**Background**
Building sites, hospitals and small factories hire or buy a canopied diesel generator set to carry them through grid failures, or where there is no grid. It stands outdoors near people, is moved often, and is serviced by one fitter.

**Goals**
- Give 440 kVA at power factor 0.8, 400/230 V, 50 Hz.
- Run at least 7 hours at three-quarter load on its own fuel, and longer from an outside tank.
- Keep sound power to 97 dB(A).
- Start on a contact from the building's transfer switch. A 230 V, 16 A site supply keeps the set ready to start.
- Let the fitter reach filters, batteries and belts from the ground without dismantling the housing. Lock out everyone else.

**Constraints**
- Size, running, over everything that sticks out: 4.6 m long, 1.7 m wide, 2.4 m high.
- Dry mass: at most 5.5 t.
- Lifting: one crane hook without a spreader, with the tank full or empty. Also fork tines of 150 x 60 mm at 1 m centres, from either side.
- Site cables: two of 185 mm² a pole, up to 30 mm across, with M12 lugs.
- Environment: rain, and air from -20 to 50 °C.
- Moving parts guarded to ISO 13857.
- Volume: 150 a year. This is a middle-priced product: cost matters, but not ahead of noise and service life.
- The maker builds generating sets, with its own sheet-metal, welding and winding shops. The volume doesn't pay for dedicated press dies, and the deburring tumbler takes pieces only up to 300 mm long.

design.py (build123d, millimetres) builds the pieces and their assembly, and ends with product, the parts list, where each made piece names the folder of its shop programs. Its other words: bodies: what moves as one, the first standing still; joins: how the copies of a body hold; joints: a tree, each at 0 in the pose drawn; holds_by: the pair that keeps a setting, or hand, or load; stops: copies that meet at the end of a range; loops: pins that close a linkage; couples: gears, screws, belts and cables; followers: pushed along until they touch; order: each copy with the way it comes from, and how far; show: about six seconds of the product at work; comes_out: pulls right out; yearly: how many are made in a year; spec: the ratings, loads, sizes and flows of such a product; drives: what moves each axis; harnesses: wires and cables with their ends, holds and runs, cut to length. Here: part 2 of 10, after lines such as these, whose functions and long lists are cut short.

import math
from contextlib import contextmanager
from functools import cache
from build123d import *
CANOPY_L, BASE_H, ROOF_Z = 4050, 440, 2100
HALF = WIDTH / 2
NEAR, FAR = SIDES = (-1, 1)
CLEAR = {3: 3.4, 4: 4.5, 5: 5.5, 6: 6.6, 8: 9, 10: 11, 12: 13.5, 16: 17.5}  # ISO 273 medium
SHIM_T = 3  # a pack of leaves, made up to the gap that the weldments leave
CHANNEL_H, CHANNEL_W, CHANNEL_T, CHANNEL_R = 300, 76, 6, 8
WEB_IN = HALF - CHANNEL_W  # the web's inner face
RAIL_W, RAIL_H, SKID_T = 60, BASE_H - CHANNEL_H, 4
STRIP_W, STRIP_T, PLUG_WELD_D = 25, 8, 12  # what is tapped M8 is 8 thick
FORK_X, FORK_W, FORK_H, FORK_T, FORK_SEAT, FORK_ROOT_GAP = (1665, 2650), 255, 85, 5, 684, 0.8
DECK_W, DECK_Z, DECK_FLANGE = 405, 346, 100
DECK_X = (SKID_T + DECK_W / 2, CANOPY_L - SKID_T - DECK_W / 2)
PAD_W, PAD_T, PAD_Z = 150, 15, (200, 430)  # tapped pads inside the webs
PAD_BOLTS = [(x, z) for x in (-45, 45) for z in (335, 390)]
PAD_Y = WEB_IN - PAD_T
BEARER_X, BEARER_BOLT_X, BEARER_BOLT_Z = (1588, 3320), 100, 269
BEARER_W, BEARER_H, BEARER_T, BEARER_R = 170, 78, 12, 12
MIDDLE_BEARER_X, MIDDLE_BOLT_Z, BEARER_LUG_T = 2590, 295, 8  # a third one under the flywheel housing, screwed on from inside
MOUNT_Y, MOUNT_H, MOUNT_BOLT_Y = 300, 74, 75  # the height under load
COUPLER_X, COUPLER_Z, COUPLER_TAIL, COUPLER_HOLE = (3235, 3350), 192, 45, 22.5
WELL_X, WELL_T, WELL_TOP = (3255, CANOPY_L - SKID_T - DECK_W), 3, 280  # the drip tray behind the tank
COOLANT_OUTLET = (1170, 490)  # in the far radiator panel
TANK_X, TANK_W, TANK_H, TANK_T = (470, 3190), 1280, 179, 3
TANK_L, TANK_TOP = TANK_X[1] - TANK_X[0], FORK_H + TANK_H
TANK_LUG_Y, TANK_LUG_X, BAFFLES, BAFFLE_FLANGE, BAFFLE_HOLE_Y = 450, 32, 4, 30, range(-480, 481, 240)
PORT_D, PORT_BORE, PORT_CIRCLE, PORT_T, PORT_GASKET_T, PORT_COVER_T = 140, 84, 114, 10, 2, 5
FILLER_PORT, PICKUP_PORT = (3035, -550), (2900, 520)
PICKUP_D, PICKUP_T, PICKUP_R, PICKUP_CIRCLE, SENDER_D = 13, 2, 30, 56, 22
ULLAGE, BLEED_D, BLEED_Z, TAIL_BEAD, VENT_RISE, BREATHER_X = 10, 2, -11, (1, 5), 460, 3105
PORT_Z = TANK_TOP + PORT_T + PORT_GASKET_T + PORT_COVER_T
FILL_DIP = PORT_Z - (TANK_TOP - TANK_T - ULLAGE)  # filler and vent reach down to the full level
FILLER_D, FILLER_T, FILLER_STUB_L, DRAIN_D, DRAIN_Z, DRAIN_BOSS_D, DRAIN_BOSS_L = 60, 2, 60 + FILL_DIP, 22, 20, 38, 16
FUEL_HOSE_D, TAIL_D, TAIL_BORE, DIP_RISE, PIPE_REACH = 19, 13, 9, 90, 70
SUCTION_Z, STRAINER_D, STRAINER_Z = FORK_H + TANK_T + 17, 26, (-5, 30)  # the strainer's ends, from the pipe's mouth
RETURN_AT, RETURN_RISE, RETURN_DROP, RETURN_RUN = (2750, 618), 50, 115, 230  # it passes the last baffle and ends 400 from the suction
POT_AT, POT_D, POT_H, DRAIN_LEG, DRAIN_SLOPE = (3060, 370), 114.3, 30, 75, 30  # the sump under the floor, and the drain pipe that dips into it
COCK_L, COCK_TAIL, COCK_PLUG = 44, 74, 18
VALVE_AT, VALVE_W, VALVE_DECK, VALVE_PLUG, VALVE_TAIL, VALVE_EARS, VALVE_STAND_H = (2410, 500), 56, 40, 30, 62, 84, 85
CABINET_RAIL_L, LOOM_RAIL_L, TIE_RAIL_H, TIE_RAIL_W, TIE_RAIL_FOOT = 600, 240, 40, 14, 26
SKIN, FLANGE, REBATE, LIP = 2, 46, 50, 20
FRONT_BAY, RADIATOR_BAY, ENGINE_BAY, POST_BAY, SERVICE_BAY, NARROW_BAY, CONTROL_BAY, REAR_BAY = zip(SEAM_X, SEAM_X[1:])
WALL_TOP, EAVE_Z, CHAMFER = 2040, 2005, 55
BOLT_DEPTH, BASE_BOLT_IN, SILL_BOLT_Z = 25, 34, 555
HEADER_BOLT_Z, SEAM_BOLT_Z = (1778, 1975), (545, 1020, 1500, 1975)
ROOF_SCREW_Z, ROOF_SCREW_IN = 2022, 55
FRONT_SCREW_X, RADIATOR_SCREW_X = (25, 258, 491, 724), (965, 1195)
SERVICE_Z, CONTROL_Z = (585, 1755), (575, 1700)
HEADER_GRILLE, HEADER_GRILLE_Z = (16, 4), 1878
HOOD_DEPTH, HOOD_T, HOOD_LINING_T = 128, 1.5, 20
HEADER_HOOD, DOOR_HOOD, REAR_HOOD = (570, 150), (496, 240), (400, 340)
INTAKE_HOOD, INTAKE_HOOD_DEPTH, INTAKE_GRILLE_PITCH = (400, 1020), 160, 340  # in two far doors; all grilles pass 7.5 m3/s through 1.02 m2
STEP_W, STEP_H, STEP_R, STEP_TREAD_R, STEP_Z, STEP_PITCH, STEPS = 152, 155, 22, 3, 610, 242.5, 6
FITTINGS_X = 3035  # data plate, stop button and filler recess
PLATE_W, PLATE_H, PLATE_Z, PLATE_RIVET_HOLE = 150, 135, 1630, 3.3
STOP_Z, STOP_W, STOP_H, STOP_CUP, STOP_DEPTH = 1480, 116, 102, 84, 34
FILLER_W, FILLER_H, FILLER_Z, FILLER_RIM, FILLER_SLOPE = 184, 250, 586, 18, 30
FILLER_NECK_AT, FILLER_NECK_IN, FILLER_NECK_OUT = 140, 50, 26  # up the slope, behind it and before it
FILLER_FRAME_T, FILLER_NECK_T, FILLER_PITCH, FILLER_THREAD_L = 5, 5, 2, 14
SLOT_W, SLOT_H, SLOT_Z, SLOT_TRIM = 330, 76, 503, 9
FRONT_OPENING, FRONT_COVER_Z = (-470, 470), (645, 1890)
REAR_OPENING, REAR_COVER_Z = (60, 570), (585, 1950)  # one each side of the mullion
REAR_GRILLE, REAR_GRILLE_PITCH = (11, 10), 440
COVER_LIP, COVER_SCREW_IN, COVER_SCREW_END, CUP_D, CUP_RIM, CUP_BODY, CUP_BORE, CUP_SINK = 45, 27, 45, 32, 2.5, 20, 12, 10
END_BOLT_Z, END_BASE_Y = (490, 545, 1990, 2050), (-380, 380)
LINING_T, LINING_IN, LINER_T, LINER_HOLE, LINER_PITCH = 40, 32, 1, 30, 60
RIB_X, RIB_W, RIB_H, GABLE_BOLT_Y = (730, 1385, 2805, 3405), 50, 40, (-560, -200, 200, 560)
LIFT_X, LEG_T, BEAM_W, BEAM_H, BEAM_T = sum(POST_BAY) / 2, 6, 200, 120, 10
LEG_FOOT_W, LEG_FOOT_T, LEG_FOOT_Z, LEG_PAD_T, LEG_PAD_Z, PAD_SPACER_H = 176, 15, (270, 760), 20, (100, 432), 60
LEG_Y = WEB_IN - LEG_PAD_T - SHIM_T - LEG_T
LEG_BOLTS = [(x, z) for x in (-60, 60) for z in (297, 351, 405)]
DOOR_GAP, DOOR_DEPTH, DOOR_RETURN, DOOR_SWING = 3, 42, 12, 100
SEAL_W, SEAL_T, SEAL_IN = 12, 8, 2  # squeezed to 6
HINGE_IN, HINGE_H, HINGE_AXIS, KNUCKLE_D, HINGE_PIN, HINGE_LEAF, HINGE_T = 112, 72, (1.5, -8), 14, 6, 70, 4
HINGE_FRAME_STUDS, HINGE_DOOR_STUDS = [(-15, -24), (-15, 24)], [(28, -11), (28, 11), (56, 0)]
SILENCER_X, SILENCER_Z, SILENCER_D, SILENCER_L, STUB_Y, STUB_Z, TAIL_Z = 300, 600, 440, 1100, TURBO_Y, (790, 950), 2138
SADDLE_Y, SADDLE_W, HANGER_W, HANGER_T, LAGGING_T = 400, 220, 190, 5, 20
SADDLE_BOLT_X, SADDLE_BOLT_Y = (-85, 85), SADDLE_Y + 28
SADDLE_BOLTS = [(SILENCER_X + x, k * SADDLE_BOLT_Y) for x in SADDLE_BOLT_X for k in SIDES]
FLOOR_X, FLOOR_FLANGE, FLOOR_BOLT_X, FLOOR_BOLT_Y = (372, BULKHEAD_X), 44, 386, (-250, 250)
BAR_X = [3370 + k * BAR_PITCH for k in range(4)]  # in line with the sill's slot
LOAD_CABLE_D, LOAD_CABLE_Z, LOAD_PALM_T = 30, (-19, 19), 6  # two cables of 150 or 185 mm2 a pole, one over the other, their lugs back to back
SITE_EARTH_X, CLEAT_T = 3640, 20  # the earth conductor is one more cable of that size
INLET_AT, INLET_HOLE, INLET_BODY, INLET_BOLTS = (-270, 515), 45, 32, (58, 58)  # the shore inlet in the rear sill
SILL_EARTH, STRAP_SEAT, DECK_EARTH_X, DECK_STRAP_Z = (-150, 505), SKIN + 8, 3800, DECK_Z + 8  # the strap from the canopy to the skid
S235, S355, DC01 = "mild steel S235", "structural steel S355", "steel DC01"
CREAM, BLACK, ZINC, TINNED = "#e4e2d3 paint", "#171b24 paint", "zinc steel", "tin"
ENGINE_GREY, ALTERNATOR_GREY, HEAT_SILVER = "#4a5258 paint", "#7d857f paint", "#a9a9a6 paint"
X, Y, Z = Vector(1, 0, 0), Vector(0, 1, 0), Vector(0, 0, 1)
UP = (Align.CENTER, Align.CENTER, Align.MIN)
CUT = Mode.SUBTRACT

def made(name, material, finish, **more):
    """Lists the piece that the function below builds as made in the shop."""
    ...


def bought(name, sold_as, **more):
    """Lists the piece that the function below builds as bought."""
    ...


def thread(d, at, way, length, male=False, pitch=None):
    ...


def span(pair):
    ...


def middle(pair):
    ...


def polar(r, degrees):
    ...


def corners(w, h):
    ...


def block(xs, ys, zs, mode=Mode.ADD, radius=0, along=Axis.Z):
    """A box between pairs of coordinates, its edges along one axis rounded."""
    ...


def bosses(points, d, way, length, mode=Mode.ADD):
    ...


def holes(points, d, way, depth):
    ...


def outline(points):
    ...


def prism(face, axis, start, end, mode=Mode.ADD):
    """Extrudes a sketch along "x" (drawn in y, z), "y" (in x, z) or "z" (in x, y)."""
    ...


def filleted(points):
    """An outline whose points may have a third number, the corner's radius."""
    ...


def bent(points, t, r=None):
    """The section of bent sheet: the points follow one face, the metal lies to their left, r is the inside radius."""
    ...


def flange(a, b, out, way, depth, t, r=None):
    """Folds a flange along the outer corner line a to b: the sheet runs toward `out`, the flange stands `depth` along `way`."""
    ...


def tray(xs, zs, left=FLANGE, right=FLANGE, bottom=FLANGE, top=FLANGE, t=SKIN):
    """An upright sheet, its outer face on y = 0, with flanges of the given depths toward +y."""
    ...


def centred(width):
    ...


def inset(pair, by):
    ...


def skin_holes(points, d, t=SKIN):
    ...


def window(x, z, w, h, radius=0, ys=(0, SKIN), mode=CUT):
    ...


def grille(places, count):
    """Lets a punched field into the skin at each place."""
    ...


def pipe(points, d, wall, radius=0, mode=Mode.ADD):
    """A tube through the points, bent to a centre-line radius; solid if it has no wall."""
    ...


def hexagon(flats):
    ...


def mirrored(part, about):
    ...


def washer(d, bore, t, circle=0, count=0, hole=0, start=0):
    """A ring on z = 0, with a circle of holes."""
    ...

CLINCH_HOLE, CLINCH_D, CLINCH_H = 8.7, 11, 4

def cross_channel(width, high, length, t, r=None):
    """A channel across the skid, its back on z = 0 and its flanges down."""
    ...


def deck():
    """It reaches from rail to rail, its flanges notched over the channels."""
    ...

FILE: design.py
@made("Front deck", S235, BLACK)
def make_front_deck():
    with BuildPart() as p:
        deck()
        holes([(x - DECK_X[0], y, 0) for x, y in SADDLE_BOLTS + [(FLOOR_BOLT_X, y) for y in FLOOR_BOLT_Y]], CLEAR[8], -Z, SKID_T)
        holes([(-150, k * 550, 0) for k in SIDES], 20, -Z, SKID_T)  # rain drains
    return p.part


@made("Deck strip", S235, BLACK)
def make_deck_strip():
    with BuildPart() as p:
        block(inset(SADDLE_BOLT_X, -16), centred(STRIP_W), (-STRIP_T, 0))
        holes([X * x for x in SADDLE_BOLT_X], 8, -Z, STRIP_T)
    return p.part


@made("Rear deck", S235, BLACK)
def make_rear_deck():
    with BuildPart() as p:
        deck()
        holes([(DECK_EARTH_X - DECK_X[1], 0, 0)], CLEAR[8], -Z, SKID_T)
    return p.part


@made("Drip tray", S235, BLACK)
def make_drip_tray():
    """It closes the skid between tank and rear deck."""
    floor = FORK_H - 30
    with BuildPart() as p:
        prism(bent([(WELL_X[0], floor), (WELL_X[1], floor), (WELL_X[1], WELL_TOP)], WELL_T), "y", -WEB_IN, WEB_IN)
    return p.part


@made("Skid pad", S235, BLACK)
def make_skid_pad():
    with BuildPart() as p:
        block(centred(PAD_W), (0, PAD_T), PAD_Z)
        skin_holes(PAD_BOLTS, 12, PAD_T)
    return p.part


@made("Engine bearer", S235, BLACK)
def make_engine_bearer():
    """One of three, under engine, flywheel housing and alternator: the block's rear face and the SAE joint are bent by less than 1 kN m."""
    with BuildPart() as p:
        cross_channel(BEARER_W, BEARER_H, 2 * (PAD_Y - SHIM_T), BEARER_T, BEARER_R)
        holes([(0, k * MOUNT_Y + j * MOUNT_BOLT_Y, 0) for k in SIDES for j in SIDES], 12, -Z, BEARER_T)
    return p.part


def bearer_end(t, hole):
    with BuildPart() as p:
        block(centred(2 * BEARER_BOLT_X + 50), (0, t), (BEARER_BOLT_Z - 25, DECK_Z + 10))
        skin_holes([(k * BEARER_BOLT_X, BEARER_BOLT_Z) for k in SIDES], hole, t)
    return p.part


@made("Bearer end plate", S235, BLACK)
def make_bearer_end_plate():
    return bearer_end(PAD_T, 12)


def shim(name):
    return made(name, "galvanised steel DX51D", ZINC)


@shim("Bearer shim")
def make_bearer_shim():
    return bearer_end(SHIM_T, CLEAR[12])


@made("Bearer lug", S355, BLACK)
def make_bearer_lug():
    """The middle bearer has one on each flank, flush with its ends; its tapped end plates are welded to the skid's webs."""
    with BuildPart() as p:
        block((BEARER_W / 2 - BEARER_BOLT_X, 25), centred(2 * (MIDDLE_BOLT_Z - DECK_Z + BEARER_H)), (0, BEARER_LUG_T))
        Hole(CLEAR[12] / 2)
    return p.part


@shim("Mount shim")
def make_mount_shim():
    """Made up until the middle mounts are squeezed as far as the mean of the other four."""
    return washer(80, CLEAR[16], SHIM_T)


MOUNT = "flanged bell anti-vibration mount 110 x 74, M16, 900 kg, fail-safe"


@bought("Mount base", MOUNT, material=ZINC, finish=ZINC, grams=900)
def make_mount_base():
    with BuildPart() as p:
        block(centred(120), centred(2 * MOUNT_BOLT_Y + 36), (0, 6), radius=50)
        holes([(0, k * MOUNT_BOLT_Y, 0) for k in SIDES], CLEAR[12], Z, 6)
    return p.part


@bought("Mount rubber", MOUNT, material="rubber NR", finish="black", grams=500)
def make_mount_rubber():
    with BuildPart() as p:
        with Locations((0, 0, 6)):
            Cone(55, 45, MOUNT_H - 36, align=UP)
    return p.part


@bought("Mount cap", MOUNT, material=ZINC, finish=ZINC, grams=900, threads=[thread(16, (0, 0, MOUNT_H), -Z, 30)])
def make_mount_cap():
    with BuildPart() as p:
        bosses([(0, 0, MOUNT_H)], 110, -Z, 30)
        fillet(p.edges().sort_by(Axis.Z)[-1], 14)
        holes([(0, 0, MOUNT_H)], 16, -Z, 30)
    return p.part


def fuel_coupler(d, length):
    """A bulkhead quick coupling, its hexagon on z = 0 and its hose tail behind the wall."""
    with BuildPart() as p:
        prism(hexagon(36), "z", 0, 10)
        bosses([(0, 0, 10)], d, Z, length)
        chamfer(p.edges().sort_by(Axis.Z)[-1], 3)
        bosses([(0, 0, 0)], 22, -Z, 18)
        bosses([(0, 0, 0)], TAIL_D, -Z, COUPLER_TAIL)
        Hole(5)
    return p.part


COUPLER_THREAD = [thread(22, (0, 0, 0), -Z, 18, True, 1.5)]


@bought("Fuel return coupler", "bulkhead quick coupling plug ISO 7241-B 1/2, M22 x 1.5", material="brass", finish="brass", grams=190, threads=COUPLER_THREAD)
def make_fuel_return_coupler():
    return fuel_coupler(26, 22)


@bought("Fuel supply coupler", "bulkhead quick coupling socket ISO 7241-B 1/2, M22 x 1.5", material="stainless steel", finish="chrome", grams=330, threads=COUPLER_THREAD)
def make_fuel_supply_coupler():
    return fuel_coupler(48, 30)


@bought("Drain coupler", "self-sealing bulkhead drain coupling 1/2 for oil and fuel, M22 x 1.5", material="brass", finish="brass", grams=170, threads=COUPLER_THREAD)
def make_drain_coupler():
    return fuel_coupler(28, 18)


@bought("Coolant drain coupler", "self-sealing flush bulkhead coolant drain coupling 1/2, M22 x 1.5", material="brass", finish="brass", grams=130, threads=COUPLER_THREAD)
def make_coolant_drain_coupler():
    return fuel_coupler(28, 5)


@bought("Tank breather", "flush bulkhead tank vent with flame gauze, M22 x 1.5", material="brass", finish="chrome", grams=120, threads=COUPLER_THREAD)
def make_tank_breather():
    return fuel_coupler(32, 5)


@bought("Coupler nut", "bulkhead lock nut M22 x 1.5", material="brass", finish="brass", grams=25, threads=[thread(22, (0, 0, 0), Z, 8, pitch=1.5)])
def make_coupler_nut():
    with BuildPart() as p:
        prism(hexagon(30), "z", 0, 8)
        Hole(11)
    return p.part


# ================================================================ fuel tank: x from its front end, z from its floor
PORTS = [(x - TANK_X[0], y) for x, y in (FILLER_PORT, PICKUP_PORT)]
BAFFLE_X = [TANK_L * (k + 1) / (BAFFLES + 1) for k in range(BAFFLES)]
PORT_SCREWS = [polar(PORT_CIRCLE / 2, 30 + 60 * k) for k in range(6)]
PICKUPS = [polar(PICKUP_CIRCLE / 2, a) for a in (270, 0)]  # suction, vent


@made("Tank shell", S235, BLACK)
def make_tank_shell():
    half, high = TANK_W / 2, TANK_H - TANK_T
    with BuildPart() as p:
        prism(bent([(-half, high), (-half, 0), (half, 0), (half, high)], TANK_T), "x", 0, TANK_L)
        holes([(POT_AT[0] - TANK_X[0], POT_AT[1], 0)], POT_D - 2 * TANK_T, Z, TANK_T)
    return p.part


@bought("Tank sump", "butt-weld dished end cap 114.3 x 3, EN 10253", material=S235, finish=BLACK, grams=410)
def make_tank_sump():
    """The tank's lowest point, where water and sludge gather."""
    with BuildPart() as p:
        bosses([(0, 0, 0)], POT_D, -Z, POT_H)
        fillet(p.edges().sort_by(Axis.Z)[0], POT_H / 2)
        offset(amount=-TANK_T, openings=p.faces().sort_by(Axis.Z)[-1])
    return p.part


def tank_end():
    with BuildPart() as p:
        block((0, TANK_T), centred(TANK_W - 2 * TANK_T), (TANK_T, TANK_H - TANK_T))
        fillet(p.edges().filter_by(Axis.X).group_by(Axis.Z)[0], TANK_T)
    return p.part


@made("Tank front end", S235, BLACK)
def make_tank_front_end():
    return tank_end()


@made("Tank rear end", S235, BLACK)
def make_tank_rear_end():
    with BuildPart() as p:
        add(tank_end())
        holes([(0, POT_AT[1], DRAIN_Z)], PICKUP_D + 0.2, X, TANK_T)
    return p.part


@made("Tank baffle", S235, BLACK)
def make_tank_baffle():
    with BuildPart() as p:
        tray(centred(TANK_W - 80), (TANK_T, TANK_H - TANK_T), 0, 0, BAFFLE_FLANGE, BAFFLE_FLANGE, TANK_T)
        skin_holes([(y, TANK_H / 2) for y in BAFFLE_HOLE_Y], 80, TANK_T)
    return p.part


@made("Tank lid", S235, BLACK)
def make_tank_lid():
    """Plug welds tie it to the baffles, against the head of a full filler neck."""
    with BuildPart() as p:
        block((0, TANK_L), centred(TANK_W), (0, TANK_T))
        holes([(x, y, 0) for x, y in PORTS], PORT_BORE, Z, TANK_T)
        holes([(RETURN_AT[0] - TANK_X[0], RETURN_AT[1], 0)], PICKUP_D + 0.2, Z, TANK_T)
        holes([(x + BAFFLE_FLANGE / 2 + TANK_T, y, 0) for x in BAFFLE_X for y in BAFFLE_HOLE_Y], PLUG_WELD_D, Z, TANK_T)
    return p.part


@made("Tank port ring", S235, BLACK)
def make_tank_port_ring():
    return washer(PORT_D, PORT_BORE, PORT_T, PORT_CIRCLE, 6, 6, 30)


@made("Tank port gasket", "rubber NBR", "black")
def make_tank_port_gasket():
    return washer(PORT_D, PORT_BORE, PORT_GASKET_T + 0.5, PORT_CIRCLE, 6, CLEAR[6], 30)  # squeezed by a fifth


@made("Tank lug", S235, BLACK)
def make_tank_lug():
    with BuildPart() as p:
        prism(bent([(-55, 0), (0, 0), (0, 70)], FORK_T), "y", *centred(80))
        holes([(-TANK_LUG_X, 0, 0)], CLEAR[10], Z, FORK_T)
    return p.part


@made("Drain boss", S235, BLACK)
def make_drain_boss():
    return washer(DRAIN_BOSS_D, DRAIN_D, DRAIN_BOSS_L)


@bought("Drain plug", "screw plug DIN910 M22x1.5, steel, hexagon head 19, with sealing ring", material=S235, finish=ZINC, grams=78,
        threads=[thread(DRAIN_D, (0, 0, 0), -Z, 14, True, 1.5)])
def make_drain_plug():
    with BuildPart() as p:
        Cylinder(13.5, 4, align=UP)
        prism(hexagon(19), "z", 4, 12)
        bosses([(0, 0, 0)], DRAIN_D, -Z, 14)
    return p.part


DRAIN_COCK = "quarter-turn fuel drain valve DN 10, M22 x 1.5 to hose tail 13, with sealing ring, wing handle and detents"


@bought("Drain cock body", DRAIN_COCK, material="brass CW617N", finish="brass", grams=190, threads=[thread(DRAIN_D, (0, 0, 0), -Z, 14, True, 1.5)])
def make_drain_cock_body():
    with BuildPart() as p:
        prism(hexagon(27), "z", 0, COCK_L)
        bosses([(0, 0, 0)], DRAIN_D, -Z, 14)
        bosses([(0, 0, 0)], TAIL_D, Z, COCK_TAIL)
        Hole(TAIL_BORE / 2)
        holes([(0, -10, COCK_L / 2)], COCK_PLUG + 0.04, Y, 30)
    return p.part


@bought("Drain cock handle", DRAIN_COCK, material="brass CW617N", finish="red paint", grams=60)
def make_drain_cock_handle():
    """Shut: its wings and its passage lie across the pipe."""
    with BuildPart() as p:
        bosses([(0, -9.9, 0)], COCK_PLUG, Y, 28)
        block(centred(40), (16, 30), centred(6), radius=4)
        holes([X * -COCK_PLUG], TAIL_BORE, X, 2 * COCK_PLUG)
    return p.part


@made("Filler flange", S235, BLACK)
def make_filler_flange():
    return washer(PORT_D, FILLER_D + 0.2, PORT_COVER_T, PORT_CIRCLE, 6, CLEAR[6], 30)


@made("Filler stub", S235, BLACK)
def make_filler_stub():
    return washer(FILLER_D, FILLER_D - 2 * FILLER_T, FILLER_STUB_L)


@made("Pickup flange", S235, BLACK)
def make_pickup_flange():
    with BuildPart() as p:
        add(washer(PORT_D, SENDER_D, PORT_COVER_T, PORT_CIRCLE, 6, CLEAR[6], 30))
        holes([(x, y, 0) for x, y in PICKUPS], PICKUP_D + 0.2, Z, PORT_COVER_T)
    return p.part


DIP_PATH = [(0, 0, SUCTION_Z - PORT_Z), (0, 0, DIP_RISE), (-PIPE_REACH, 0, DIP_RISE)]
VENT_PATH = [(0, 0, -FILL_DIP), (0, 0, VENT_RISE), (PIPE_REACH, 0, VENT_RISE)]  # its mouth lies above the filler
RETURN_PATH = [(-RETURN_RUN, 0, -RETURN_DROP), (0, 0, -RETURN_DROP), (0, 0, RETURN_RISE)]
DRAIN_PATH = [(0, 0, 0), (-DRAIN_LEG, 0, 0), X * -DRAIN_LEG + (X * -DRAIN_LEG).rotate(Axis.Y, -DRAIN_SLOPE)]


@made("Tank pipe bead", S235, BLACK)
def make_tank_pipe_bead():
    """TIG welded on the pipe's mouth; the clip of a hose of 13 bore holds behind it."""
    return washer(PICKUP_D + 2 * TAIL_BEAD[0], PICKUP_D, TAIL_BEAD[1])


@made("Dip pipe", S235, BLACK)
def make_dip_pipe():
    with BuildPart() as p:
        pipe(DIP_PATH, PICKUP_D, PICKUP_T, PICKUP_R)
    return p.part


@bought("Suction strainer", "push-on fuel pickup strainer 26 x 35 for 13 mm tube, gauze 0.3", material="POM", finish="white plastic", grams=9)
def make_suction_strainer():
    """The gauze over its windows and its foot is left out."""
    low, high = STRAINER_Z
    with BuildPart() as p:
        bosses([Z * low], STRAINER_D, Z, high - low)
        holes([Z * low], STRAINER_D - 4, Z, high - low - 12)
        Hole((PICKUP_D - 0.2) / 2)
        with Locations(Z * (low + 3)), PolarLocations(STRAINER_D / 2, 4):
            Box(8, 12, 18, align=UP, mode=CUT)
    return p.part


@made("Return pipe", S235, BLACK)
def make_return_pipe():
    """It lets the warm fuel out level, 60 above the floor and away from the suction."""
    with BuildPart() as p:
        pipe(RETURN_PATH, PICKUP_D, PICKUP_T, PICKUP_R)
    return p.part


@made("Drain pipe", S235, BLACK)
def make_drain_pipe():
    """It draws from the sump, 35 below the suction: water comes out first, and the tank siphons empty."""
    with BuildPart() as p:
        pipe(DRAIN_PATH, PICKUP_D, PICKUP_T, PICKUP_R)
    return p.part


@made("Vent pipe", S235, BLACK)
def make_vent_pipe():
    """Filling stops when the fuel covers its foot; the air above then breathes through the bleed hole as the fuel swells."""
    with BuildPart() as p:
        pipe(VENT_PATH, PICKUP_D, PICKUP_T, PICKUP_R)
        holes([Z * BLEED_Z - X * PICKUP_D], BLEED_D, X, 2 * PICKUP_D)
    return p.part


@bought("Level sender", "reed fuel level sender 170 mm, 10-180 ohm, M22 x 1.5, with sealing ring", material="stainless steel", finish="stainless steel",
        grams=210, threads=[thread(SENDER_D, (0, 0, 0), -Z, 10, True, 1.5)])
def make_level_sender():
    with BuildPart() as p:
        prism(hexagon(27), "z", 0, 10)
        bosses([(0, 0, 24)], SENDER_D, -Z, 34)
        bosses([(0, 0, 0)], 8, -Z, 180)
        bosses([(0, 0, -150)], 20, -Z, 24)
    return p.part


FUEL_VALVE = "six-port fuel changeover valve DN 10, two decks, with hose tails 13, seals and detents"
VALVE_DECKS, VALVE_PORTS = (VALVE_DECK / 2, 1.5 * VALVE_DECK), {"engine": -X, "tank": X, "outside": -Y}  # feed below, return above
VALVE_BOLTS = [polar(VALVE_EARS / 2, a) for a in (45, 225)]


@bought("Fuel valve body", FUEL_VALVE, material="brass CW617N", finish="brass", grams=1300)
def make_fuel_valve_body():
    with BuildPart() as p:
        with BuildSketch():
            SlotOverall(VALVE_EARS + 22, 22, rotation=45)
        extrude(amount=5)
        Cylinder(VALVE_W / 2, 2 * VALVE_DECK, align=UP)
        for way in VALVE_PORTS.values():
            bosses([Z * z for z in VALVE_DECKS], TAIL_D, way, VALVE_TAIL)
        for way in VALVE_PORTS.values():
            holes([Z * z + way * TAIL_BORE for z in VALVE_DECKS], TAIL_BORE, way, VALVE_TAIL)
        holes([(0, 0, 5)], VALVE_PLUG + 0.04, Z, 2 * VALVE_DECK)
        holes([(x, y, 0) for x, y in VALVE_BOLTS], CLEAR[8], Z, 5)
    return p.part


@bought("Fuel valve lever", FUEL_VALVE, material="brass CW617N", finish="red paint", grams=450)
def make_fuel_valve_lever():
    """Its plug has a T passage on each deck: a quarter turn takes the engine from the tank to the outside couplers."""
    top = 2 * VALVE_DECK + 0.2
    with BuildPart() as p:
        bosses([(0, 0, 5.1)], VALVE_PLUG, Z, top + 5)
        bosses([(0, 0, top)], VALVE_PLUG + 10, Z, 6)
        block(centred(20), (-10, 120), (top + 8, top + 14), radius=8)
        holes([(-VALVE_PLUG, 0, z) for z in VALVE_DECKS], TAIL_BORE + 1, X, 2 * VALVE_PLUG)
        holes([Z * z for z in VALVE_DECKS], TAIL_BORE, Y, VALVE_PLUG)
    return p.part


@made("Fuel valve stand", S235, BLACK)
def make_fuel_valve_stand():
    with BuildPart() as p:
        cross_channel(110, VALVE_STAND_H, 90, SKID_T)
        holes([(x, y, 0) for x, y in VALVE_BOLTS], CLEAR[8], -Z, SKID_T)
    return p.part


def tie_rail(length):
    """A raised strip with two feet; hoses and cables are tied along it."""
    x0, x1 = inset((0, length), TIE_RAIL_FOOT)
    with BuildPart() as p:
        prism(bent([(0, 0), (x0, 0), (x0, TIE_RAIL_H), (x1, TIE_RAIL_H), (x1, 0), (length, 0)], SKID_T), "y", *centred(TIE_RAIL_W))
    return p.part


@made("Hose rail", S235, BLACK, folder="sender_rail")
def make_hose_rail():
    return tie_rail(LOOM_RAIL_L)


@made("Cabinet rail", S235, CREAM)
def make_cabinet_rail():
    return tie_rail(CABINET_RAIL_L)


@made("Sender rail", S235, BLACK)
def make_sender_rail():
    return tie_rail(LOOM_RAIL_L)


@made("Loom rail", S235, ALTERNATOR_GREY)
def make_loom_rail():
    return tie_rail(LOOM_RAIL_L)


# ================================================================ canopy walls: drawn for the near side, outer face on y = 0, heights from the floor
def base_bolts(bay):
    return list(inset(bay, BASE_BOLT_IN)) if span(bay) > 400 else [middle(bay)]


def header_screws(bay):
    return [bay[0] + ROOF_SCREW_IN, middle(bay), bay[1] - ROOF_SCREW_IN]


def cover_screws(zs):
    return [zs[0] + COVER_SCREW_END, middle(zs), zs[1] - COVER_SCREW_END]


DOOR_BAYS = (ENGINE_BAY, SERVICE_BAY, CONTROL_BAY)
BASE_BOLT_X = [x for bay in (FRONT_BAY, RADIATOR_BAY, *DOOR_BAYS, REAR_BAY) for x in base_bolts(bay)]
RAIL_PLUG_X = [middle(bay) for bay in (RADIATOR_BAY, POST_BAY, NARROW_BAY)]
ROOF_SCREW_X = sorted([*FRONT_SCREW_X, *RADIATOR_SCREW_X, middle(NARROW_BAY), middle(REAR_BAY), *(x for bay in DOOR_BAYS for x in header_screws(bay))])
WALL_Z, GABLE_TOP = (BASE_H, WALL_TOP), ROOF_Z - SKIN
PLATE_RIVETS, STOP_SCREWS = corners(PLATE_W - 14, PLATE_H - 14), corners(STOP_W - 30, STOP_H - 28)
FILLER_SCREWS = [(k * (FILLER_W - FILLER_RIM) / 2, j * (FILLER_H - FILLER_RIM) / 2) for k in SIDES for j in (-1, 0, 1)]
POCKET_W, POCKET_H = FILLER_W - 2 * FILLER_RIM, FILLER_H - 2 * FILLER_RIM
POCKET_DEPTH = POCKET_H * math.tan(math.radians(FILLER_SLOPE))


def side_lip(x, out, zs, width=LIP):
    """The rebate that a door or cover shuts on, folded out of a side flange."""
    flange((x - out * SKIN, REBATE, zs[0]), (x - out * SKIN, REBATE, zs[1]), Y, X * out, width + SKIN, SKIN)


def level_lip(z, out, xs):
    flange((xs[0], REBATE, z - out * SKIN), (xs[1], REBATE, z - out * SKIN), Y, Z * out, LIP + SKIN, SKIN)


def side_holes(x, out, heights):
    holes([(x, BOLT_DEPTH, z) for z in heights], CLEAR[8], X * -out, SKIN)


def level_holes(z, out, places):
    holes([(x, BOLT_DEPTH, z) for x in places], CLEAR[8], Z * -out, SKIN)


def roof_holes(places):
    skin_holes([(x, ROOF_SCREW_Z) for x in places], CLINCH_HOLE)


def jamb(x, out, zs, hinged=False):
    """A panel's edge beside a door: the rebate, holes for sill and header, and holes for the hinges."""
    side_lip(x, out, zs)
    side_holes(x, out, (SILL_BOLT_Z, *HEADER_BOLT_Z))
    if hinged:
        skin_holes([(x + out * u, z + v) for z in inset(zs, HINGE_IN) for u, v in HINGE_FRAME_STUDS], CLEAR[6])


def corner_panel(width, wrap, cover_z):
    """A side panel from x = 0 that wraps round the corner and rises under the roof's chamfer."""
    bend, edge = 2 * SKIN, wrap - 2 * SKIN
    tray((0, width), WALL_Z, left=bend)
    prism(outline([(bend, BASE_H), (edge, BASE_H), (edge, GABLE_TOP), (CHAMFER, GABLE_TOP), (bend, GABLE_TOP - CHAMFER + bend)]), "x", 0, SKIN)
    flange((0, wrap, BASE_H), (0, wrap, GABLE_TOP), Y, X, FLANGE, SKIN)
    flange((REBATE, wrap - SKIN, cover_z[0]), (REBATE, wrap - SKIN, cover_z[1]), X, Y, COVER_LIP + SKIN, SKIN)
    holes([(BOLT_DEPTH, wrap, z) for z in END_BOLT_Z], CLEAR[8], -Y, SKIN)
    holes([(REBATE, wrap + COVER_SCREW_IN, z) for z in cover_screws(cover_z)], CLINCH_HOLE, -X, SKIN)
    level_holes(BASE_H, -1, base_bolts((0, width)))


@made("Front corner near", DC01, CREAM)
def make_front_corner_near():
    with BuildPart() as p:
        corner_panel(span(FRONT_BAY), HALF - FRONT_OPENING[1], FRONT_COVER_Z)
        side_holes(FRONT_BAY[1], 1, SEAM_BOLT_Z)
        roof_holes(FRONT_SCREW_X)
    return p.part


@made("Front corner far", DC01, CREAM)
def make_front_corner_far():
    return mirrored(make_front_corner_near(), Plane.XZ)


def rear_corner(door_z):
    with BuildPart() as p:
        corner_panel(span(REAR_BAY), HALF - REAR_OPENING[1], REAR_COVER_Z)
        jamb(span(REAR_BAY), 1, door_z, hinged=True)
        roof_holes([span(REAR_BAY) / 2])
    return p.part


@made("Rear corner near", DC01, CREAM)
def make_rear_corner_near():
    return mirrored(rear_corner(CONTROL_Z), Plane.YZ)


@made("Rear corner far", DC01, CREAM)
def make_rear_corner_far():
    return rear_corner(SERVICE_Z)


@made("Radiator panel near", DC01, CREAM)
def make_radiator_panel_near():
    with BuildPart() as p:
        tray(RADIATOR_BAY, WALL_Z)
        side_holes(RADIATOR_BAY[0], -1, SEAM_BOLT_Z)
        jamb(RADIATOR_BAY[1], 1, SERVICE_Z, hinged=True)
        level_holes(BASE_H, -1, base_bolts(RADIATOR_BAY))
        roof_holes(RADIATOR_SCREW_X)
    return p.part


@made("Radiator panel far", DC01, CREAM)
def make_radiator_panel_far():
    with BuildPart() as p:
        add(make_radiator_panel_near())
        skin_holes([COOLANT_OUTLET], COUPLER_HOLE)
    return mirrored(p.part, Plane.XZ)


@made("Step post", DC01, CREAM)
def make_step_post():
    xs = centred(span(POST_BAY))
    with BuildPart() as p:
        tray(xs, (BASE_H, EAVE_Z), top=HALF - LEG_Y - 1)
        for x, out in zip(xs, SIDES):
            jamb(x, out, SERVICE_Z)
        opening = filleted([(a * STEP_W / 2, b * STEP_H / 2, STEP_R if b > 0 else STEP_TREAD_R) for a, b in ((-1, -1), (1, -1), (1, 1), (-1, 1))])
        prism(Sketch([Pos(0, STEP_Z + k * STEP_PITCH) * opening for k in range(STEPS)]), "y", 0, SKIN, CUT)
    return p.part


def narrow_panel(rear_door_z):
    xs = centred(span(NARROW_BAY))
    tray(xs, WALL_Z)
    jamb(xs[0], -1, SERVICE_Z, hinged=True)
    jamb(xs[1], 1, rear_door_z)
    roof_holes([0])


@made("Filler panel", DC01, CREAM)
def make_filler_panel():
    x = FITTINGS_X - middle(NARROW_BAY)
    with BuildPart() as p:
        narrow_panel(CONTROL_Z)
        skin_holes([(x + u, PLATE_Z + v) for u, v in PLATE_RIVETS], PLATE_RIVET_HOLE)
        skin_holes([(x, STOP_Z)], STOP_CUP + 1)
        skin_holes([(x + u, STOP_Z + v) for u, v in STOP_SCREWS], CLEAR[5])
        window(x, FILLER_Z, POCKET_W, POCKET_H, 4)
        skin_holes([(x + u, FILLER_Z + v) for u, v in FILLER_SCREWS], CLEAR[5])
    return p.part


@made("Narrow panel", DC01, CREAM)
def make_narrow_panel():
    with BuildPart() as p:
        narrow_panel(SERVICE_Z)
        skin_holes([(BREATHER_X - middle(NARROW_BAY), PORT_Z + VENT_RISE)], COUPLER_HOLE)
    return mirrored(p.part, Plane.YZ)


def header(bay, door_z, vented=True):
    xs = centred(span(bay))
    with BuildPart() as p:
        tray(xs, (door_z[1], WALL_TOP))
        level_lip(door_z[1], -1, inset(xs, LIP + 0.5))
        for x, out in zip(xs, SIDES):
            side_holes(x, out, HEADER_BOLT_Z)
        roof_holes(header_screws(xs))
        if vented:
            grille([(0, HEADER_GRILLE_Z)], HEADER_GRILLE)
    return p.part


def sill(bay, door_z):
    xs = centred(span(bay))
    with BuildPart() as p:
        tray(xs, (BASE_H, door_z[0]))
        level_lip(door_z[0], 1, inset(xs, LIP + 0.5))
        for x, out in zip(xs, SIDES):
            side_holes(x, out, [SILL_BOLT_Z])
        level_holes(BASE_H, -1, base_bolts(xs))
    return p.part


@made("Engine header", DC01, CREAM)
def make_engine_header():
    return header(ENGINE_BAY, SERVICE_Z)


@made("Service header", DC01, CREAM)
def make_service_header():
    return header(SERVICE_BAY, SERVICE_Z)

@made("Control header", DC01, CREAM)
def make_control_header():
    return header(CONTROL_BAY, CONTROL_Z, vented=False)


@made("Engine sill", DC01, CREAM)
def make_engine_sill():
    return sill(ENGINE_BAY, SERVICE_Z)


@made("Service sill", DC01, CREAM)
def make_service_sill():
    return sill(SERVICE_BAY, SERVICE_Z)


def cable_slot(more):
    with BuildSketch() as slot:
        with Locations((0, SLOT_Z)):
            SlotOverall(SLOT_W + 2 * more, SLOT_H + 2 * more)
    return slot.sketch


@made("Cable sill", DC01, CREAM)
def make_cable_sill():
    with BuildPart() as p:
        add(sill(CONTROL_BAY, CONTROL_Z))
        prism(cable_slot(0), "y", 0, SKIN, CUT)
    return p.part


@bought("Cable slot trim", "EPDM edge trim 12 x 8 for 2 mm sheet, 750 long", material="rubber EPDM", finish="black", grams=70, flexible=True)
def make_cable_slot_trim():
    with BuildPart() as p:
        prism(cable_slot(SLOT_TRIM), "y", -3, SKIN + 3)
        prism(cable_slot(SLOT_TRIM) - cable_slot(0), "y", *inset((0, SKIN), 0.2), CUT)
        prism(cable_slot(-3), "y", -3, SKIN + 3, CUT)
    return p.part


@made("Cable curtain", "rubber EPDM", "black")
def make_cable_curtain():
    ys = (SKIN + 3, SKIN + 6)
    with BuildPart() as p:
        prism(cable_slot(SLOT_TRIM), "y", *ys)
        for x, rows in (*((x, LOAD_CABLE_Z) for x in BAR_X), (SITE_EARTH_X, (0,))):  # crossed slits that the cables are pushed through
            window(x - middle(CONTROL_BAY), SLOT_Z, 3, LOAD_CABLE_D + 2 * rows[-1] + 8, ys=ys)
            for z in rows:
                window(x - middle(CONTROL_BAY), SLOT_Z + z, LOAD_CABLE_D + 8, 3, ys=ys)
    return p.part


def end_rail(half, zs, openings, out):
    """The sill (out = 1) or header (out = -1) of an end wall."""
    edge = zs[out > 0]
    with BuildPart() as p:
        tray((-half, half), zs)
        for opening in openings:
            level_lip(edge, out, inset(opening, COVER_LIP + 0.5))
        for k in SIDES:
            side_holes(k * half, k, [z for z in END_BOLT_Z if zs[0] < z < zs[1]])
        if out > 0:
            level_holes(BASE_H, -1, END_BASE_Y)
        if len(openings) > 1:
            level_holes(edge, out, MULLION_BOLTS)
    return p.part


REAR_OPENINGS, MULLION_BOLTS = [(-REAR_OPENING[1], -REAR_OPENING[0]), REAR_OPENING], centred(REAR_OPENING[0])


@made("Front sill", DC01, CREAM)
def make_front_sill():
    return end_rail(FRONT_OPENING[1], (BASE_H, FRONT_COVER_Z[0]), [FRONT_OPENING], 1)


@made("Front header", DC01, CREAM)
def make_front_header():
    return end_rail(FRONT_OPENING[1], (FRONT_COVER_Z[1], GABLE_TOP), [FRONT_OPENING], -1)


@made("Rear sill", DC01, CREAM)
def make_rear_sill():
    with BuildPart() as p:
        add(end_rail(REAR_OPENING[1], (BASE_H, REAR_COVER_Z[0]), REAR_OPENINGS, 1))
        skin_holes([INLET_AT], INLET_HOLE)
        skin_holes([SILL_EARTH], CLEAR[8])
        skin_holes([(INLET_AT[0] + x, INLET_AT[1] + z) for x, z in corners(*INLET_BOLTS)], CLEAR[6])
    return p.part


@made("Rear header", DC01, CREAM)
def make_rear_header():
    return end_rail(REAR_OPENING[1], (REAR_COVER_Z[1], GABLE_TOP), REAR_OPENINGS, -1)


@made("Rear mullion", DC01, CREAM)
def make_rear_mullion():
    half = REAR_OPENING[0]
    with BuildPart() as p:
        tray((-half, half), REAR_COVER_Z)
        for k, end in zip(SIDES, REAR_COVER_Z):
            level_holes(end, k, MULLION_BOLTS)
            side_lip(k * half, k, inset(REAR_COVER_Z, 2 * SKIN), COVER_LIP)
            holes([(k * (half + COVER_SCREW_IN), REBATE, z) for z in cover_screws(REAR_COVER_Z)], CLINCH_HOLE, -Y, SKIN)
    return p.part


def leaf(xs, zs):
    """The tray of a door or cover that fills this opening, its upright edges stiffened by return flanges."""
    xs, zs = inset(xs, DOOR_GAP), inset(zs, DOOR_GAP)
    tray(xs, zs, *[DOOR_DEPTH - 2 * SKIN] * 2, DOOR_DEPTH, DOOR_DEPTH)
    for x, k in zip(xs, SIDES):
        flange(*[(x, DOOR_DEPTH, z) for z in inset(zs, 2 * SKIN)], Y, X * -k, DOOR_RETURN, SKIN)


def cover_places(opening, zs):
    return [(x, z) for x in inset(centred(span(opening)), COVER_SCREW_IN) for z in cover_screws(zs)]


REAR_GRILLE_Z = [middle(REAR_COVER_Z) + k * REAR_GRILLE_PITCH - 20 for k in (-1, 0, 1)]


@made("Front cover", DC01, CREAM)
def make_front_cover():
    with BuildPart() as p:
        leaf(FRONT_OPENING, FRONT_COVER_Z)
        skin_holes(cover_places(FRONT_OPENING, FRONT_COVER_Z), CUP_BODY + 0.5)
    return p.part


@made("Rear cover", DC01, CREAM)
def make_rear_cover():
    with BuildPart() as p:
        leaf(centred(span(REAR_OPENING)), REAR_COVER_Z)
        skin_holes(cover_places(REAR_OPENING, REAR_COVER_Z), CUP_BODY + 0.5)
        grille([(0, z) for z in REAR_GRILLE_Z], REAR_GRILLE)
    return p.part


@made("Cover screw cup", "aluminium 6061-T6", "black anodised aluminium")
def make_cover_screw_cup():
    """It sinks the screw's head, and its stem sets the squeeze of the seal."""
    with BuildPart() as p:
        Cylinder(CUP_D / 2, CUP_RIM, align=UP)
        chamfer(p.edges().sort_by(Axis.Z)[-1], 1)
        bosses([(0, 0, 0)], CUP_BODY, -Z, REBATE - SKIN)
        Hole(CLEAR[6] / 2)
        holes([(0, 0, -CUP_SINK)], CUP_BORE, Z, CUP_SINK + CUP_RIM)
    return p.part


def seal(width, height):
    with BuildPart() as p:
        ys = (REBATE - SKIN - SEAL_T, REBATE - SKIN)
        window(0, 0, width - 2 * SEAL_IN, height - 2 * SEAL_IN, ys=ys, mode=Mode.ADD)
        window(0, 0, width - 2 * (SEAL_IN + SEAL_W), height - 2 * (SEAL_IN + SEAL_W), ys=ys)
    return p.part


def seal_strip(name, metres, rubber="EPDM"):
    return bought(name, f"self-adhesive {rubber} sponge strip {SEAL_W} x {SEAL_T}, {metres} m", material=f"foam {rubber}", finish="black", grams=round(20 * metres))


@seal_strip("Engine door seal", 3.8)
def make_engine_door_seal():
    return seal(span(ENGINE_BAY), span(SERVICE_Z))


@seal_strip("Service door seal", 3.7)
def make_service_door_seal():
    return seal(span(SERVICE_BAY), span(SERVICE_Z))


@seal_strip("Control door seal", 3.6)
def make_control_door_seal():
    return seal(span(CONTROL_BAY), span(CONTROL_Z))


@seal_strip("Front cover seal", 4.3, "silicone")
def make_front_cover_seal():
    return seal(span(FRONT_OPENING), span(FRONT_COVER_Z))


@seal_strip("Rear cover seal", 3.75)
def make_rear_cover_seal():
    return seal(span(REAR_OPENING), span(REAR_COVER_Z))


# ---------------------------------------------------------------- intake hoods and linings
def hood(w, h):
    """Open at the top; its back is on y = 0, and the edges of its flanges are stitch welded round the grille."""
    with BuildPart() as p:
        tray(centred(w), centred(h), HOOD_DEPTH, HOOD_DEPTH, HOOD_DEPTH, 0, HOOD_T)
    return p.part


def slab(w, h, t=LINING_T, cuts=()):
    """A lining on y = 0, less rectangles (x, z, w, h)."""
    with BuildPart() as p:
        block(centred(w), (0, t), centred(h))
        for cut in cuts:
            window(*cut, 8, (0, t))
    return p.part


@made("Header hood", DC01, CREAM)
def make_header_hood():
    return hood(*HEADER_HOOD)


@made("Door hood", DC01, CREAM)
def make_door_hood():
    return hood(*DOOR_HOOD)


def baffle(size, depth):
    """A hood that is open along both sides, where the air turns round its lined back."""
    with BuildPart() as p:
        tray(*map(centred, size), HOOD_LINING_T, HOOD_LINING_T, depth, depth, HOOD_T)
    return p.part


@made("Rear hood", DC01, CREAM)
def make_rear_hood():
    return baffle(REAR_HOOD, HOOD_DEPTH)


@made("Intake hood", DC01, CREAM)
def make_intake_hood():
    return baffle(INTAKE_HOOD, INTAKE_HOOD_DEPTH)


def foam(name):
    return made(name, "foam", "#8d8c84")


@foam("Intake hood lining")
def make_intake_hood_lining():
    return slab(INTAKE_HOOD[0] - 12, INTAKE_HOOD[1] - 12, HOOD_LINING_T)


@foam("Header hood lining")
def make_header_hood_lining():
    return slab(HEADER_HOOD[0] - 12, HEADER_HOOD[1] - 12, HOOD_LINING_T)


@foam("Door hood lining")
def make_door_hood_lining():
    return slab(DOOR_HOOD[0] - 12, DOOR_HOOD[1] - 12, HOOD_LINING_T)


@foam("Rear hood lining")
def make_rear_hood_lining():
    return slab(REAR_HOOD[0] - 12, REAR_HOOD[1] - 12, HOOD_LINING_T)


def lined(xs, zs, margin=LINING_IN):
    return span(xs) - 2 * margin, span(zs) - 2 * margin


CHAMBER_LINING, COVER_LINING = lined(inset(FRONT_BAY, 30), WALL_Z), lined(FRONT_OPENING, FRONT_COVER_Z, COVER_LIP + 10)


def liner_studs(w, h):
    return [(k * (w / 2 - 35), j * (h / 2 - 35)) for k in SIDES for j in (-1, 0, 1)]


def wool(w, h):
    with BuildPart() as p:
        add(slab(w, h))
        skin_holes(liner_studs(w, h), 32, LINING_T)
    return p.part


def liner(w, h):
    with BuildPart() as p:
        with BuildSketch(Plane.XZ):
            Rectangle(w, h)
            with GridLocations(LINER_PITCH, LINER_PITCH, int(w / LINER_PITCH) - 1, int(h / LINER_PITCH) - 1):
                Rectangle(LINER_HOLE, LINER_HOLE, mode=CUT)
            with Locations(*liner_studs(w, h)):
                Circle(CLEAR[6] / 2, mode=CUT)
        extrude(amount=-LINER_T)
    return p.part


WOOL = "ceramic fibre board"


@made("Chamber lining", WOOL, "#3a3833")
def make_chamber_lining():
    return wool(*CHAMBER_LINING)


@made("Chamber liner", "galvanised steel DX51D", ZINC)
def make_chamber_liner():
    return liner(*CHAMBER_LINING)


@made("Front cover lining", WOOL, "#3a3833")
def make_front_cover_lining():
    return wool(*COVER_LINING)


@made("Front cover liner", "galvanised steel DX51D", ZINC)
def make_front_cover_liner():
    return liner(*COVER_LINING)


@bought("Liner stud", "shouldered insulation stud 10 x 40, M6 x 10, on a 30 mm base for spot welding", material=S235, finish=ZINC, grams=32,
        threads=[thread(6, (0, 0, LINING_T), Z, 10, True)])
def make_liner_stud():
    with BuildPart() as p:
        Cylinder(15, 1, align=UP)
        Cylinder(5, LINING_T, align=UP)
        Cylinder(3, LINING_T + 10, align=UP)
    return p.part


@foam("Radiator panel lining")
def make_radiator_panel_lining():
    x, z = COOLANT_OUTLET[0] - middle(RADIATOR_BAY), COOLANT_OUTLET[1] - middle(WALL_Z)
    return slab(*lined(RADIATOR_BAY, WALL_Z), cuts=[(-x, z, 120, 60)])


@foam("Narrow lining")
def make_narrow_lining():
    return slab(*lined(inset(REAR_BAY, 20), WALL_Z))


@foam("Control header lining")
def make_control_header_lining():
    """It leaves a spanner room at the nuts of the cabinet's braces."""
    return slab(*lined(inset(CONTROL_BAY, 25), (CONTROL_Z[1], WALL_TOP)))


# ---------------------------------------------------------------- fittings of the filler panel
@made("Data plate", "aluminium 5052-H32", "aluminium")
def make_data_plate():
    with BuildPart() as p:
        window(0, 0, PLATE_W, PLATE_H, 4, (0, 1), Mode.ADD)
        skin_holes(PLATE_RIVETS, PLATE_RIVET_HOLE)
    return p.part


@bought("Stop button shroud", "recessed shroud for a 22 mm stop button, 116 x 102", material="PA6", finish="black plastic", grams=70)
def make_stop_button_shroud():
    with BuildPart() as p:
        window(0, 0, STOP_W, STOP_H, 26, (-3, 0), Mode.ADD)
        bosses([(0, 0, 0)], STOP_CUP, Y, STOP_DEPTH + 2)
        holes([(0, -3, 0)], STOP_CUP - 5, Y, STOP_DEPTH + 3)
        holes([(0, 0, 0)], 22.3, Y, STOP_DEPTH + 2)  # 22 mm device hole, IEC 60947-5-1
        holes([(x, -3, z) for x, z in STOP_SCREWS], CLEAR[5], Y, 3)
    return p.part


STOP = "emergency stop button 22 mm, 40 mm head, twist release, 2 NC"


@bought("Stop button body", STOP, material="pa6", finish="black plastic", grams=14, threads=[thread(22, (0, 0, -0.5), -Z, 12.5, True, 1.5)])
def make_stop_button_body():
    with BuildPart() as p:
        Cylinder(14.75, 11, align=UP)
        bosses([(0, 0, 0)], 22, -Z, 13)
        holes([(0, 0, 5.2)], 18.3, Z, 6)
    return p.part


@bought("Stop button head", STOP, material="pa6", finish="red plastic", grams=14)
def make_stop_button_head():
    with BuildPart() as p:
        bosses([(0, 0, 20)], 40, Z, 19)
        fillet(p.edges().sort_by(Axis.Z)[-1], 9.5)
        bosses([(0, 0, 10.2)], 18, Z, 10)
    return p.part


@bought("Stop button nut", STOP, material="pa6", finish="grey plastic", grams=4, threads=[thread(22, (0, 0, -2), -Z, 6, pitch=1.5)])
def make_stop_button_nut():
    with BuildPart() as p:
        bosses([(0, 0, -2)], 29, -Z, 6)
        Hole(11)
    return p.part


@bought("Stop button contacts", STOP, material="pa6", finish="grey plastic", grams=28)
def make_stop_button_contacts():
    with BuildPart() as p:
        block(centred(29.5), centred(29.5), (-19, -13), radius=2)
        block(centred(20), centred(38), (-47, -19))
        with Locations(*[(x, y, -39) for x, y in corners(10, 38)]):
            Box(4.5, 12, 4.5, mode=CUT)
    return p.part


def filler_frame(t, hole):
    with BuildPart() as p:
        window(0, 0, FILLER_W, FILLER_H, 6, (0, t), Mode.ADD)
        window(0, 0, POCKET_W - 2, POCKET_H - 2, 4, (0, t))
        skin_holes(FILLER_SCREWS, hole, t)
    return p.part


@made("Filler bezel", DC01, BLACK)
def make_filler_bezel():
    return filler_frame(SKIN, CLEAR[5])


@made("Filler pocket frame", S235, BLACK)
def make_filler_pocket_frame():
    return filler_frame(FILLER_FRAME_T, 5)


@made("Filler pocket", DC01, BLACK)
def make_filler_pocket():
    """The sloping back, which sheds spilt fuel outward, and the top."""
    lean = math.radians(FILLER_SLOPE)
    with BuildPart() as p:
        prism(bent([(0, POCKET_H), (POCKET_DEPTH, POCKET_H), (0, 0)], SKIN), "x", *centred(POCKET_W))
        holes([(0, FILLER_NECK_AT * math.sin(lean), FILLER_NECK_AT * math.cos(lean))], FILLER_D + 0.3, (0, math.cos(lean), -math.sin(lean)), SKIN)
    return p.part


@made("Filler pocket cheek", DC01, BLACK)
def make_filler_pocket_cheek():
    with BuildPart() as p:
        prism(outline([(0, -3), (3, -3), (POCKET_DEPTH + 3, POCKET_H - 3), (POCKET_DEPTH + 3, POCKET_H + 4), (0, POCKET_H + 4)]), "x", *centred(SKIN))
    return p.part


@made("Filler neck", S235, BLACK)
def make_filler_neck():
    return washer(FILLER_D, FILLER_D - 2 * FILLER_NECK_T, FILLER_NECK_IN + FILLER_NECK_OUT)


@bought("Filler cap", "lockable fuel cap M60 x 2 with gasket", material="PA6", finish="#22384f plastic", grams=110,
        threads=[thread(FILLER_D, (0, 0, 0), -Z, FILLER_THREAD_L, pitch=FILLER_PITCH)])
def make_filler_cap():
    with BuildPart() as p:
        bosses([(0, 0, -FILLER_THREAD_L)], 74, Z, 22)
        holes([(*polar(40, 45 * k), -FILLER_THREAD_L) for k in range(8)], 12, Z, 22)
        holes([(0, 0, 0)], FILLER_D, -Z, FILLER_THREAD_L)
    return p.part


# ================================================================ lifting frame
@made("Lifting pad", S355, BLACK)
def make_lifting_pad():
    with BuildPart() as p:
        block(centred(LEG_FOOT_W), (0, LEG_PAD_T), LEG_PAD_Z)
        skin_holes(LEG_BOLTS, 16, LEG_PAD_T)
    return p.part


@shim("Leg shim")
def make_leg_shim():
    with BuildPart() as p:
        block(centred(LEG_FOOT_W), (0, SHIM_T), (LEG_FOOT_Z[0], LEG_PAD_Z[1]))
        skin_holes(LEG_BOLTS, CLEAR[16], SHIM_T)
    return p.part


PAD_SPACER_T = CHANNEL_W - RAIL_W


@made("Pad spacer", S235, BLACK)
def make_pad_spacer():
    """It ties the head of the lifting pad to the rail."""
    with BuildPart() as p:
        Box(LEG_FOOT_W, PAD_SPACER_T, PAD_SPACER_H)
    return p.part


@made("Lifting leg", S355, CREAM)
def make_lifting_leg():
    """A channel whose back closes the step recesses; below the canopy it runs on flat to the skid's pad."""
    half, deep = span(POST_BAY) / 2 - SKIN, HALF - LEG_Y - REBATE - 1
    flat, heel = half - LEG_T - CHANNEL_R, BASE_H + 5
    with BuildPart() as p:
        prism(bent([(half, -deep), (half, 0), (-half, 0), (-half, -deep)], LEG_T, CHANNEL_R), "z", heel, EAVE_Z - SKIN)
        prism(outline([(-deep, heel), (-LEG_T - CHANNEL_R - 4, heel), (-deep, heel + 90)]), "x", -half, half, CUT)  # the flanges run out gently
        edge = [(LEG_FOOT_W / 2, LEG_FOOT_Z[0]), (LEG_FOOT_W / 2, heel - 20), (flat, heel)]
        prism(outline(edge + [(-x, z) for x, z in edge[::-1]]), "y", -LEG_T, 0)
        holes([(x, 0, z) for x, z in LEG_BOLTS], CLEAR[16], -Y, LEG_T)
    return p.part


@made("Leg doubler", S355, CREAM)
def make_leg_doubler():
    """It carries the eye's moment where the leg has no flanges, and tapers out above."""
    half, (low, high) = LEG_FOOT_W / 2 - LEG_T / 2, LEG_FOOT_Z
    side = [(half, low), (half, high - 120, 40), (30, high, 20)]
    with BuildPart() as p:
        prism(filleted(side + [(-x, *rest) for x, *rest in side[::-1]]), "y", 0, LEG_FOOT_T)
        skin_holes(LEG_BOLTS, CLEAR[16], LEG_FOOT_T)
    return p.part


BEAM_TAPS = [(k * (BEAM_W / 2 - BOLT_DEPTH), y, 0) for k in SIDES for y in GABLE_BOLT_Y]
HANGER_TAPS = [(0, STUB_Y + y, -BEAM_H) for y in centred(HANGER_W - 60)]


@made("Lifting beam", S355, CREAM)
def make_lifting_beam():
    with BuildPart() as p:
        for wall, mode in ((0, Mode.ADD), (BEAM_T, CUT)):
            window(0, -BEAM_H / 2, BEAM_W - 2 * wall, BEAM_H - 2 * wall, 2 * BEAM_T - wall, (-LEG_Y, LEG_Y), mode)
        holes(BEAM_TAPS, 8, -Z, BEAM_T)
        holes(HANGER_TAPS, 8, Z, BEAM_T)
    return p.part
